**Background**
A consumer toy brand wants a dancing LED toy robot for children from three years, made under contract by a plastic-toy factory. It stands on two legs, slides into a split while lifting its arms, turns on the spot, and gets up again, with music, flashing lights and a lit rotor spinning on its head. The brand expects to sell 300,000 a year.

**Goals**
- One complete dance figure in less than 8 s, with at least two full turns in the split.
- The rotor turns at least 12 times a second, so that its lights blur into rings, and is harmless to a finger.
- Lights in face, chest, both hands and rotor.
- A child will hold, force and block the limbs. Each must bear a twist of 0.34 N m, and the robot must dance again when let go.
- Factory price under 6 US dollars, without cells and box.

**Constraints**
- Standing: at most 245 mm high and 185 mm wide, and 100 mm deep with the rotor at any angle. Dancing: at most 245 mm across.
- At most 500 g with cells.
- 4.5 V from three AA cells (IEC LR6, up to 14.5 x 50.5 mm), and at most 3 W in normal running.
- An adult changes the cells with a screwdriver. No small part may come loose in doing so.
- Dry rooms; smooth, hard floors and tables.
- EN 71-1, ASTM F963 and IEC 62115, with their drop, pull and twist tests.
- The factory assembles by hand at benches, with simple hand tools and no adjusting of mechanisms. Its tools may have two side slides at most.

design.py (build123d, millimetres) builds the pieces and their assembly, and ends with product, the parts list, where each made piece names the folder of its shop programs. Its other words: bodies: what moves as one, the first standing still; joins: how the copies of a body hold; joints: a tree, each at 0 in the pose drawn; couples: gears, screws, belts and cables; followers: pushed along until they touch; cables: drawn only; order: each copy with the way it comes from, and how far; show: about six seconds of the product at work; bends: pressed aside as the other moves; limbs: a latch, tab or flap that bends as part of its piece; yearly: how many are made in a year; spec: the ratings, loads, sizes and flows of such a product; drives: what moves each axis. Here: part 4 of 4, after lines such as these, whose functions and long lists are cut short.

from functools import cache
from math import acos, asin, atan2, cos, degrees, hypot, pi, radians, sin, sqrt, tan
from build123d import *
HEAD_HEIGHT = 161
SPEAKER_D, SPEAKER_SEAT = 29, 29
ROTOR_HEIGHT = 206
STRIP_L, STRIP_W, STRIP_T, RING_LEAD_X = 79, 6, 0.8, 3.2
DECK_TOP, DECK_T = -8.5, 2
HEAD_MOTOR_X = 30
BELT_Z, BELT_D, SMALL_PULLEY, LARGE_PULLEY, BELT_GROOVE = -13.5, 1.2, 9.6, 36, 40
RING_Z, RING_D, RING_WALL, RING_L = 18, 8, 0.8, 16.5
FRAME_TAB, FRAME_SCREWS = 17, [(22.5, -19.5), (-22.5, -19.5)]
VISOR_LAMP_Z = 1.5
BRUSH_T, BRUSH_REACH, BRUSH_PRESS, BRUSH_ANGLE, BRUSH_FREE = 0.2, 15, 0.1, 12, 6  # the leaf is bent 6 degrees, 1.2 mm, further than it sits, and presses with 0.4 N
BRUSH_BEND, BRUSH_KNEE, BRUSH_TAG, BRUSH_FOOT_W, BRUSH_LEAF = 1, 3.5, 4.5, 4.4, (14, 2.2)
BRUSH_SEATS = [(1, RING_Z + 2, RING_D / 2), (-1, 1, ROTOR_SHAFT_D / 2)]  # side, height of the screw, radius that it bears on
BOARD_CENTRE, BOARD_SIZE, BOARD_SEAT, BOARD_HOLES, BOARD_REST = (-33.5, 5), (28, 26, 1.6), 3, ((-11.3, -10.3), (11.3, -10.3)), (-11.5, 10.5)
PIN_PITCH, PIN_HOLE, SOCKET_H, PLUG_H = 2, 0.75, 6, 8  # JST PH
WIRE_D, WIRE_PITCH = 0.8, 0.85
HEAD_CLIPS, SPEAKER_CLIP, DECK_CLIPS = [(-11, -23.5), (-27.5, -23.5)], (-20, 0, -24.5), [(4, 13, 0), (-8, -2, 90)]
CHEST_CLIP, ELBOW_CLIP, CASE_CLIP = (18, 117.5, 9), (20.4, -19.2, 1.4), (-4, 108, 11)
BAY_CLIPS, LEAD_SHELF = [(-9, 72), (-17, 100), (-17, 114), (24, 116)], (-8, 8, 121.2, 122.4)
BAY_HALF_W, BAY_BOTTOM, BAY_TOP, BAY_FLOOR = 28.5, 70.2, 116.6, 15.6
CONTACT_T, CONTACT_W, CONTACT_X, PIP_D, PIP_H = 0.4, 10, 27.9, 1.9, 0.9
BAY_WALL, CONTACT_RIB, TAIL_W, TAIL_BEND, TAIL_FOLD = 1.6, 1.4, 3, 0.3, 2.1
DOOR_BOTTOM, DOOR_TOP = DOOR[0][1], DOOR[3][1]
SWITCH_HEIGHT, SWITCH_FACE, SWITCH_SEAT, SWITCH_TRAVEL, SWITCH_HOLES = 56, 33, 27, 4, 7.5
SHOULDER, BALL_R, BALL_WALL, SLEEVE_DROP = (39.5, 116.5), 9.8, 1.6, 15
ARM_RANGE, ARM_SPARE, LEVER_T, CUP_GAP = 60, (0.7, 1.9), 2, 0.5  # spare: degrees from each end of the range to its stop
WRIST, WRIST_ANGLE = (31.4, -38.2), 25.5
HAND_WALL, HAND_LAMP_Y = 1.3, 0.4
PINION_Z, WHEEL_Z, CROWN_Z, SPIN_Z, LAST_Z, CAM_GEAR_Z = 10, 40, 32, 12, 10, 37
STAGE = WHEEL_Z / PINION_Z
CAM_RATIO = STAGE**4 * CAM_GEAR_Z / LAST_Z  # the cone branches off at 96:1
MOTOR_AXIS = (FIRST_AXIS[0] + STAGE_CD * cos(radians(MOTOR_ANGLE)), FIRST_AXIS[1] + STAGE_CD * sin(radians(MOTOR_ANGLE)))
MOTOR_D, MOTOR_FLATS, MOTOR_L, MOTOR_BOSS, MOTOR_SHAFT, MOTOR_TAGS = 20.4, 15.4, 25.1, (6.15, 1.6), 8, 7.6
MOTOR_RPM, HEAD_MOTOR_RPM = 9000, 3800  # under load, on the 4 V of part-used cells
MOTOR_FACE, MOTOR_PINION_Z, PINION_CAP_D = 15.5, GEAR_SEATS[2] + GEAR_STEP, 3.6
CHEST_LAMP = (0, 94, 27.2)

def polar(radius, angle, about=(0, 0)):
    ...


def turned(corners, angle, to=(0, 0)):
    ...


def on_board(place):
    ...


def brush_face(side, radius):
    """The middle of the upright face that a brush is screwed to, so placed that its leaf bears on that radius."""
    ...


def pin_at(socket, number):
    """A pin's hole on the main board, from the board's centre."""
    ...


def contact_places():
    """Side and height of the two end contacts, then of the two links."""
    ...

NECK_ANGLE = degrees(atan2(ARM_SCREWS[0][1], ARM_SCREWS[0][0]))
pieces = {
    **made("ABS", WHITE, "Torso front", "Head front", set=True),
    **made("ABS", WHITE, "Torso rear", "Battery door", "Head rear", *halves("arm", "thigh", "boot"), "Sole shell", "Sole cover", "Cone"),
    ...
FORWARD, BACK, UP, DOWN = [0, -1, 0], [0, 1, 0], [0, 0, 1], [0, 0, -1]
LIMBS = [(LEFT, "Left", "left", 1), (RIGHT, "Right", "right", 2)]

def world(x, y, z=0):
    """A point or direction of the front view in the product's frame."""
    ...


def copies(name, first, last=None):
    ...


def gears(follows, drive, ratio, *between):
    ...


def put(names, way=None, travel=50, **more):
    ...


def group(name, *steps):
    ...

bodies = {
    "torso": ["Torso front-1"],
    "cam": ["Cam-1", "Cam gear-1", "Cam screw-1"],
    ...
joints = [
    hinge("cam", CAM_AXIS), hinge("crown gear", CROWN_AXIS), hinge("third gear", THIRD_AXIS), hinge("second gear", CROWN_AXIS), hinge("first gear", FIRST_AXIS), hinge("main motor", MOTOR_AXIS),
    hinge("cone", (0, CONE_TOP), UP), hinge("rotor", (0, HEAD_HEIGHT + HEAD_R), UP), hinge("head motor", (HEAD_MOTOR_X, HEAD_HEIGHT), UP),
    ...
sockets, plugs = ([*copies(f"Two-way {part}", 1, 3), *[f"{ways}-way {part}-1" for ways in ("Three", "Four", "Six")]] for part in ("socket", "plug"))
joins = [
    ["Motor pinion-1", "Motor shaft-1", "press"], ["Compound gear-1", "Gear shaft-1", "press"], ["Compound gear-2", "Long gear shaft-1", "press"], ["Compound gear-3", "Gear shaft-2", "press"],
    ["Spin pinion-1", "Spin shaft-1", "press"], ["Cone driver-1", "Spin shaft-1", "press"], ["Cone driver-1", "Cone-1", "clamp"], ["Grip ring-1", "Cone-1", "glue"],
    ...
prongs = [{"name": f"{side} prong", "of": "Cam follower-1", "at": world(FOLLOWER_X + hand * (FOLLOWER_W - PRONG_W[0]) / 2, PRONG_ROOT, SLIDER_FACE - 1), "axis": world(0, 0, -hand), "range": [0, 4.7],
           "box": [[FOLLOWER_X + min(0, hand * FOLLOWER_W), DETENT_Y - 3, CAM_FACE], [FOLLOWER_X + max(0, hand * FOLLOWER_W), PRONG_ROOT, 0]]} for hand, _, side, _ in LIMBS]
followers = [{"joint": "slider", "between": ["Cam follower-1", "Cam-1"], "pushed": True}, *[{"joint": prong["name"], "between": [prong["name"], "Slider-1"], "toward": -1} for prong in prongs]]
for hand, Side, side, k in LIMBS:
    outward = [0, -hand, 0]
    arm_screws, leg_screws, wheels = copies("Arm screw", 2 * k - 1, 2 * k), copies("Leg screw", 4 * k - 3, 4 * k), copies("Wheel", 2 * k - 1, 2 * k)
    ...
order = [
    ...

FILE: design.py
    group("gearbox", put("Gearbox lid-1"), put("Cam gear-1", FORWARD, 25), put("@cone", FORWARD), put("@main motor", FORWARD, 40), put("Crown gear-1", FORWARD, 30),
          put("@third gear", FORWARD, 30), put("@second gear", FORWARD, 30), put("@first gear", FORWARD, 30), put("Gearbox front-1", FORWARD, 30), put(copies("Gearbox screw", 1, 4), BACK, 25),
          put("@slider", BACK, 15), put("Cam-1", BACK, 25), put("Cam screw-1", FORWARD, 25), put("Chest lamp-1", FORWARD, 10)),
    group("lower link", put("Link contact-1"), put("Cell spring-1", [-1, 0, 0], 5)),
    group("upper link", put("Link contact-2"), put("Cell spring-2", [1, 0, 0], 5)),
    group("minus contact", put("End contact-2"), put("Cell spring-3", [-1, 0, 0], 5)),
    group("back", put("Torso rear-1"), put("@lower link", BACK, 30), put("@upper link", BACK, 30), put("@minus contact", BACK, 30), put("End contact-1", BACK, 30),
          put(["Switch-1", "Switch knob-1"], FORWARD, 40), put(copies("Switch screw", 1, 2), FORWARD, 40)),
    group("head motor", put(["Head motor-1", "Head motor shaft-1"])),
    group("main board", put("Main board-1"), put(sockets, BACK, 10)),
    group("rotor frame", put("Rotor frame-1"), put("@head motor", UP, 30), put("Motor pulley-1", DOWN, 10), put("Visor lamp-1", BACK, 9), put("@main board", BACK, 15), put(copies("Board screw", 1, 2), BACK, 20)),
    # Board and shaft are soldered together, and the lead to the slip ring, before they meet the polycarbonate; the brushes come last, sideways onto their tracks
    group("rotor shaft", put("Rotor shaft-1"), put("Rotor board-1", UP, 10)),
    group("rotor", put("Rotor base-1"), put("Slip ring-1", DOWN, 20), put("@rotor shaft", UP, 70), put("Rotor top-1", UP, 10), put(copies("Rotor screw", 1, 2), DOWN, 15),
          put("Crown plate-1", DOWN, 60), put("@rotor frame", DOWN, 50), put("Rotor clip-1", [1, 0, 0], 22), put("Rotor pulley-1", DOWN, 20), put("Belt-1", in_place="wound"),
          put("Brush-1", FORWARD, 15), put("Brush screw-1", FORWARD, 15), put("Brush-2", BACK, 15), put("Brush screw-2", BACK, 15), put(plugs[-1], BACK, 15)),
    group("face", put("Head front-1"), put("Visor-1", BACK, 45), put("@rotor", BACK, 40), put(copies("Frame screw", 1, 2), BACK, 50), put(copies("Ear cap", 1, 2), BACK, 25)),
    group("back of head", put("Head rear-1"), put("Speaker-1", FORWARD, 40)),
    put("Torso front-1"), put("Chest lens-1", BACK, 45), put("Button strip-1", BACK, 45),
    put(["Left shoulder front-1", "Right shoulder front-1"], BACK, 20), put([*copies("Shoulder pin", 1, 2), *copies("Hip pin", 1, 2)], BACK, 15),
    put("@left arm", BACK, 25), put("@right arm", BACK, 25), put("@left leg", BACK, 35), put("@right leg", BACK, 35), put("@gearbox", BACK, 60), put(copies("Mount screw", 1, 2), BACK, 25),
    put(["Left shoulder rear-1", "Right shoulder rear-1"], BACK, 20), put(copies("Shoulder screw", 1, 2), BACK, 20),
    put("@back", BACK, 30), put([*copies("Hip screw", 1, 2), *copies("Neck screw", 1, 2)], BACK, 50),
    # Each unit comes with its plug on its leads. Those of the torso are laid in the neck before it is shut, and all are plugged in the open head
    put("@face", FORWARD, 50), put(plugs[:-1], BACK, 20), put("@back of head", BACK, 30), put(copies("Head screw", 1, 4), BACK, 40),
    put(copies("Cell", 1, 3), BACK, 25),
    put("Battery door-1", path=[[0, 1.6, -1.2], [0, 25, 0]], turn={"at": world(0, DOOR_TOP, -27.5), "axis": [1, 0, 0], "angle": 18}), put("Door screw-1", BACK, 12),
]


def lead(colour, *runs):
    """A stranded wire through runs of (body, points in the front view)."""
    points = [(body, Vector(point)) for body, run in runs for point in run]
    ways = [((points[min(k + 1, len(points) - 1)][1] - p).normalized() if k < len(points) - 1 else Vector()) + ((p - points[k - 1][1]).normalized() if k else Vector()) for k, (_, p) in enumerate(points)]
    return {"d": WIRE_D, "finish": f"{colour} plastic", "through": [[body, world(*p), world(*way.normalized())] for (body, p), way in zip(points, ways)]}


def in_clip(place, angle, z, across=0):
    """Two points that lay a lead straight through a clip."""
    return [(*point, z) for point in turned([(-1.5, across), (1.5, across)], angle, place[:2])]


def in_deck_clip(clip, layer):
    x, y, angle = DECK_CLIPS[clip]
    return [(u, HEAD_HEIGHT + DECK_TOP + 4 - layer * WIRE_PITCH, -v) for u, v, _ in in_clip((x, y), angle + 180 * (1 - clip), 0)]


def to_plug(socket, number):
    """A lead's last bend, from below into its plug."""
    x, y = on_board(pin_at(socket, number))
    height, top = HEAD_HEIGHT + y + 0.5, BOARD_SEAT - PLUG_H
    return [(x, height - 7, top - 5.4 - y / 12), (x, height - 1.6, top - 3.6), (x, height, top)]


def up_neck(lane, socket, number):
    """One of ten lanes up the neck, and through both clips under the pulley's guard."""
    across, z = (lane % 3 - 1) * WIRE_PITCH, 1 + lane // 3 * WIRE_PITCH
    clips = [point for x, y in HEAD_CLIPS for point in in_clip((x, HEAD_HEIGHT + y), 180, z, -across)]
    return [(across - 4, 127, z), (across - 4.8, 134 + across / 2, z), *clips, (-32.5, 139 + across, z - 2), (-35, 146, z - 10), *to_plug(socket, number)]


def gearbox_lead(colour, number, *points):
    layer, across = divmod(number - 1, 2)
    return lead(colour, ("torso", [*points, *in_clip(CASE_CLIP, 90, CASE_CLIP[2] - 1 - (1 - layer) * WIRE_PITCH, (0.5 - across) * WIRE_PITCH), (-4, 119, 6), *up_neck(number + 1, "gearbox", number)]))


def hand_lead(hand, side, number):
    """From the lamp through the elbow's clip, and over the shoulder's boss: on the inside of the swing, so it is longest with the arm down. It then hangs in a loop to the chest's clip."""
    lane, over = 3 - 2 * number, LEVER_T + 0.75
    lamp = turned([(lane * 1.2, HAND_LAMP_Y + 4)], WRIST_ANGLE, WRIST)[0]
    swinging = [(*lamp, 0), (30.8 + lane * 0.6, -29, 1.4), (28.4, -23.6 + lane * 0.5, 2.4), *in_clip(ELBOW_CLIP, NECK_ANGLE + 180, ELBOW_CLIP[2] + 1 + (number - 1) * WIRE_PITCH),
                *[(*point, over) for point in turned([(u, v + lane * 0.45) for u, v in ((17.5, -4.4), (12.5, -1.2), (8, 1.4))], NECK_ANGLE)],
                *[(*polar(4.6 + lane * 0.45, angle), over) for angle in (30, 70, 110)]]
    loop = [(29.5, 111, 4.4 + lane * 0.45), (26, 107.5, 6 + lane * 0.45), (23.4, 109.5, 8.5 + lane * 0.45), (23, 114.6, 10.4 + lane * 0.45),
            *in_clip(CHEST_CLIP, 180, CHEST_CLIP[2] + 1 + (2 - number) * WIRE_PITCH), (8, 120 + lane * 0.45, 7)]
    return lead("red" if number == 1 else "black", (f"{side} shoulder", [(hand * (SHOULDER[0] + x), SHOULDER[1] + y, z) for x, y, z in swinging]),
                ("torso", [*[(hand * x, y, z) for x, y, z in loop], *up_neck(6 + hand + number, f"{side} hand", number)]))


MOTOR_TAG_Z, HEAD_TAG_Y, BAY_LEAD_Z = MOTOR_FACE - MOTOR_L - 2.7, HEAD_HEIGHT + DECK_TOP + MOTOR_L + 2.2, BAY_WALL + 1 - BAY_FLOOR
PLUS_TAIL, MINUS_TAIL = ((s * (CONTACT_X + 1), y, BAY_WALL + 0.8 - BAY_FLOOR) for s, y in contact_places()[:2])
TERMINAL, ON_SHELF = 7.8 - SWITCH_SEAT, LEAD_SHELF[3] + 0.7
RING_TAG, SHAFT_TAG = ((brush_face(side, radius)[0] - side * (BRUSH_TAG - 0.8), HEAD_HEIGHT + z, side * BRUSH_T - brush_face(side, radius)[1]) for side, z, radius in BRUSH_SEATS)

# One rail: three AA cells, 4.5 V, 0.55 A running and 1.5 A with the main motor stalled, through the slide switch, which cuts everything, and the three-way plug; then, on the main board, a MOSFET against
# reversed cells and a resettable fuse, which drop 0.1 V together. Four-way plug: main motor, across the rail with 100 nF, and chest lamp. Six-way plug: head motor, with 100 nF and a 0.2 A resettable
# fuse of its own, as it stalls before its belt slips; rotor lamps, by the brushes, the shaft and the slip ring; visor lamp. Two-way plugs: speaker, by a transistor and 10 ohms from the sound chip, and
cables = [
    lead("red", ("torso", [PLUS_TAIL, (-27, 71, BAY_LEAD_Z), (-18, 65, BAY_LEAD_Z), (-7, 58, -14), (-3, SWITCH_HEIGHT, TERMINAL)])),
    lead("red", ("torso", [(0, SWITCH_HEIGHT, TERMINAL), (-2, 60, -14), *[point for clip in BAY_CLIPS[:3] for point in in_clip(clip, 90, BAY_LEAD_Z)],
                           (-14, 121, -13), (-7, ON_SHELF, -10), (-5, ON_SHELF, -4), *up_neck(0, "supply", 1)])),
    lead("black", ("torso", [MINUS_TAIL, (25, 110.5, BAY_LEAD_Z), *in_clip(BAY_CLIPS[3], 90, BAY_LEAD_Z), (22.6, 121, -13), (16, ON_SHELF, -12.5), (3, ON_SHELF, -10), (-2.6, ON_SHELF, -4), *up_neck(1, "supply", 3)])),
    gearbox_lead("black", 1, (MOTOR_AXIS[0], MOTOR_AXIS[1] - MOTOR_TAGS, MOTOR_TAG_Z), (-27, 82, -12.6), (-33.6, 86.5, -11), (-34.5, 88, -2), (-32, 94, 9), (-20, 101, 11), (-8, 102.5, 10)),
    gearbox_lead("red", 2, (MOTOR_AXIS[0], MOTOR_AXIS[1] + MOTOR_TAGS, MOTOR_TAG_Z), (-28, 90.5, -12.5), (-33.6, 89, -10.5), (-34.4, 89.2, -2), (-32, 94.6, 8), (-20, 100, 11), (-7.4, 101.8, 10)),
    *[gearbox_lead(colour, number, (CHEST_LAMP[0], CHEST_LAMP[1] + s, CHEST_LAMP[2] - 3.3), (-4.5, CHEST_LAMP[1] + s, 24.4), (-8 - s, 100.5, 23), (-6 - s, 102, 14))
      for colour, number, s in (("red", 3, 0.9), ("black", 4, -0.9))],
    *[lead(colour, ("torso", [(HEAD_MOTOR_X - 0.9, HEAD_TAG_Y, tag), (22, HEAD_TAG_Y, tag / 2 - 4), (18, 172, tag / 8 - 11), (12, 159 - number, -13), *in_deck_clip(0, number - 1), (-12, 160 - number, -13), *to_plug("rotor", number)]))
      for colour, number, tag in (("black", 1, -MOTOR_TAGS), ("red", 2, MOTOR_TAGS))],
    lead("black", ("torso", [RING_TAG, (-20.6, 181, 2), (-19.5, 176, -6), (-20, 167, -11), (-25, 164, -12), *to_plug("rotor", 3)])),
    lead("red", ("torso", [SHAFT_TAG, (19, 159, -8), (13, 155, -12.6), *in_deck_clip(0, 2), (-12, 157, -13), *to_plug("rotor", 4)])),
    *[lead(colour, ("torso", [(s, HEAD_HEIGHT + VISOR_LAMP_Z, FRAME_TAB - 4.6), (s - 5, 159, 9.5), *in_deck_clip(1, number - 5), (-11, 158 - s, -7), *to_plug("rotor", number)]))
      for colour, number, s in (("red", 5, -1.2), ("black", 6, 1.2))],
    # The speaker's leads are long enough to be plugged with the back of the head held 40 mm off
    *[lead("yellow", ("torso", [(-11.6, HEAD_HEIGHT + 5.4 * s, 4.6 - SPEAKER_SEAT), (-15.5, HEAD_HEIGHT + s, -24.4), *in_clip((SPEAKER_CLIP[0], HEAD_HEIGHT), 180, SPEAKER_CLIP[2] - 1.4 + s * WIRE_PITCH),
                                (-27, 164, s - 24), (-30, 173, s - 20), (-25, 177, s - 19), (-22, 169, s - 18), (-26, 158, s - 18), (-35, 156, s - 16), *to_plug("speaker", number)])) for number, s in ((1, 0.5), (2, -0.5))],
    lead("black", ("rotor", [(2.75, HEAD_HEIGHT + RING_Z + 0.5, 0), (2.7, ROTOR_HEIGHT - 8, 0), (RING_LEAD_X, ROTOR_HEIGHT - STRIP_T, 0)])),
    *[hand_lead(hand, side, number) for hand, _, side, _ in LIMBS for number in (1, 2)],
]

CAM_SPEED = round(6 * MOTOR_RPM / CAM_RATIO)  # degrees a second
LIMB_TORQUE = 0.34  # N m, the twist that a toy must bear; at about this the follower lets go, and the limb swings to its stop

product = {
    "name": "Dancing LED toy robot",
    "yearly": 300000,
    "pieces": pieces,
    "bodies": bodies,
    "joins": joins,
    "joints": joints,
    "followers": followers,
    "limbs": prongs,
    "couples": [
        gears("crown gear", "cam", -CAM_GEAR_Z / LAST_Z, "Crown gear-1", "Cam gear-1"),
        gears("third gear", "crown gear", -STAGE, "Compound gear-3", "Crown gear-1"),
        gears("second gear", "third gear", -STAGE, "Compound gear-2", "Compound gear-3"),
        gears("first gear", "second gear", -STAGE, "Compound gear-1", "Compound gear-2"),
        gears("main motor", "first gear", -STAGE, "Motor pinion-1", "Compound gear-1"),
        gears("cone", "crown gear", CROWN_Z / SPIN_Z, "Spin pinion-1", "Crown gear-1"),
        {"follows": "head motor", "drive": "rotor", "between": ["Motor pulley-1", "Rotor pulley-1"], "belt": "Belt-1"},
    ],
    "bends": [["Brush-1", "Slip ring-1"], ["Brush-2", "Rotor shaft-1"]],
    # The motors give 0.6 mN m at speed. Rising from the split asks 0.1 N m of the cam; the peaks are where the follower lets go and the head motor stalls
    "drives": [
        {"joint": "cam", "by": ["Motor-1", "Motor shaft-1"], "rated": 0.25, "peak": 0.5, "speed": CAM_SPEED},
        {"joint": "rotor", "by": ["Head motor-1", "Head motor shaft-1"], "rated": 0.002, "peak": 0.011, "speed": round(6 * HEAD_MOTOR_RPM * SMALL_PULLEY / LARGE_PULLEY)},
    ],
    "cables": cables,
    "order": order,
    "show": [{"move": {"switch": SWITCH_TRAVEL}, "seconds": 0.2}, {"light": True, "seconds": 0.1}, {"move": {"cam": 360, "rotor": 7200}, "seconds": round(360 / CAM_SPEED, 1), "steady": True}],
    "spec": {"size": [165, 75, 220], "grams": 390, "volts": 4.5, "watts": 3,
             "loads": [{"joint": joint, "newton_metres": LIMB_TORQUE} for joint in ("left hip", "right shoulder")]},
}
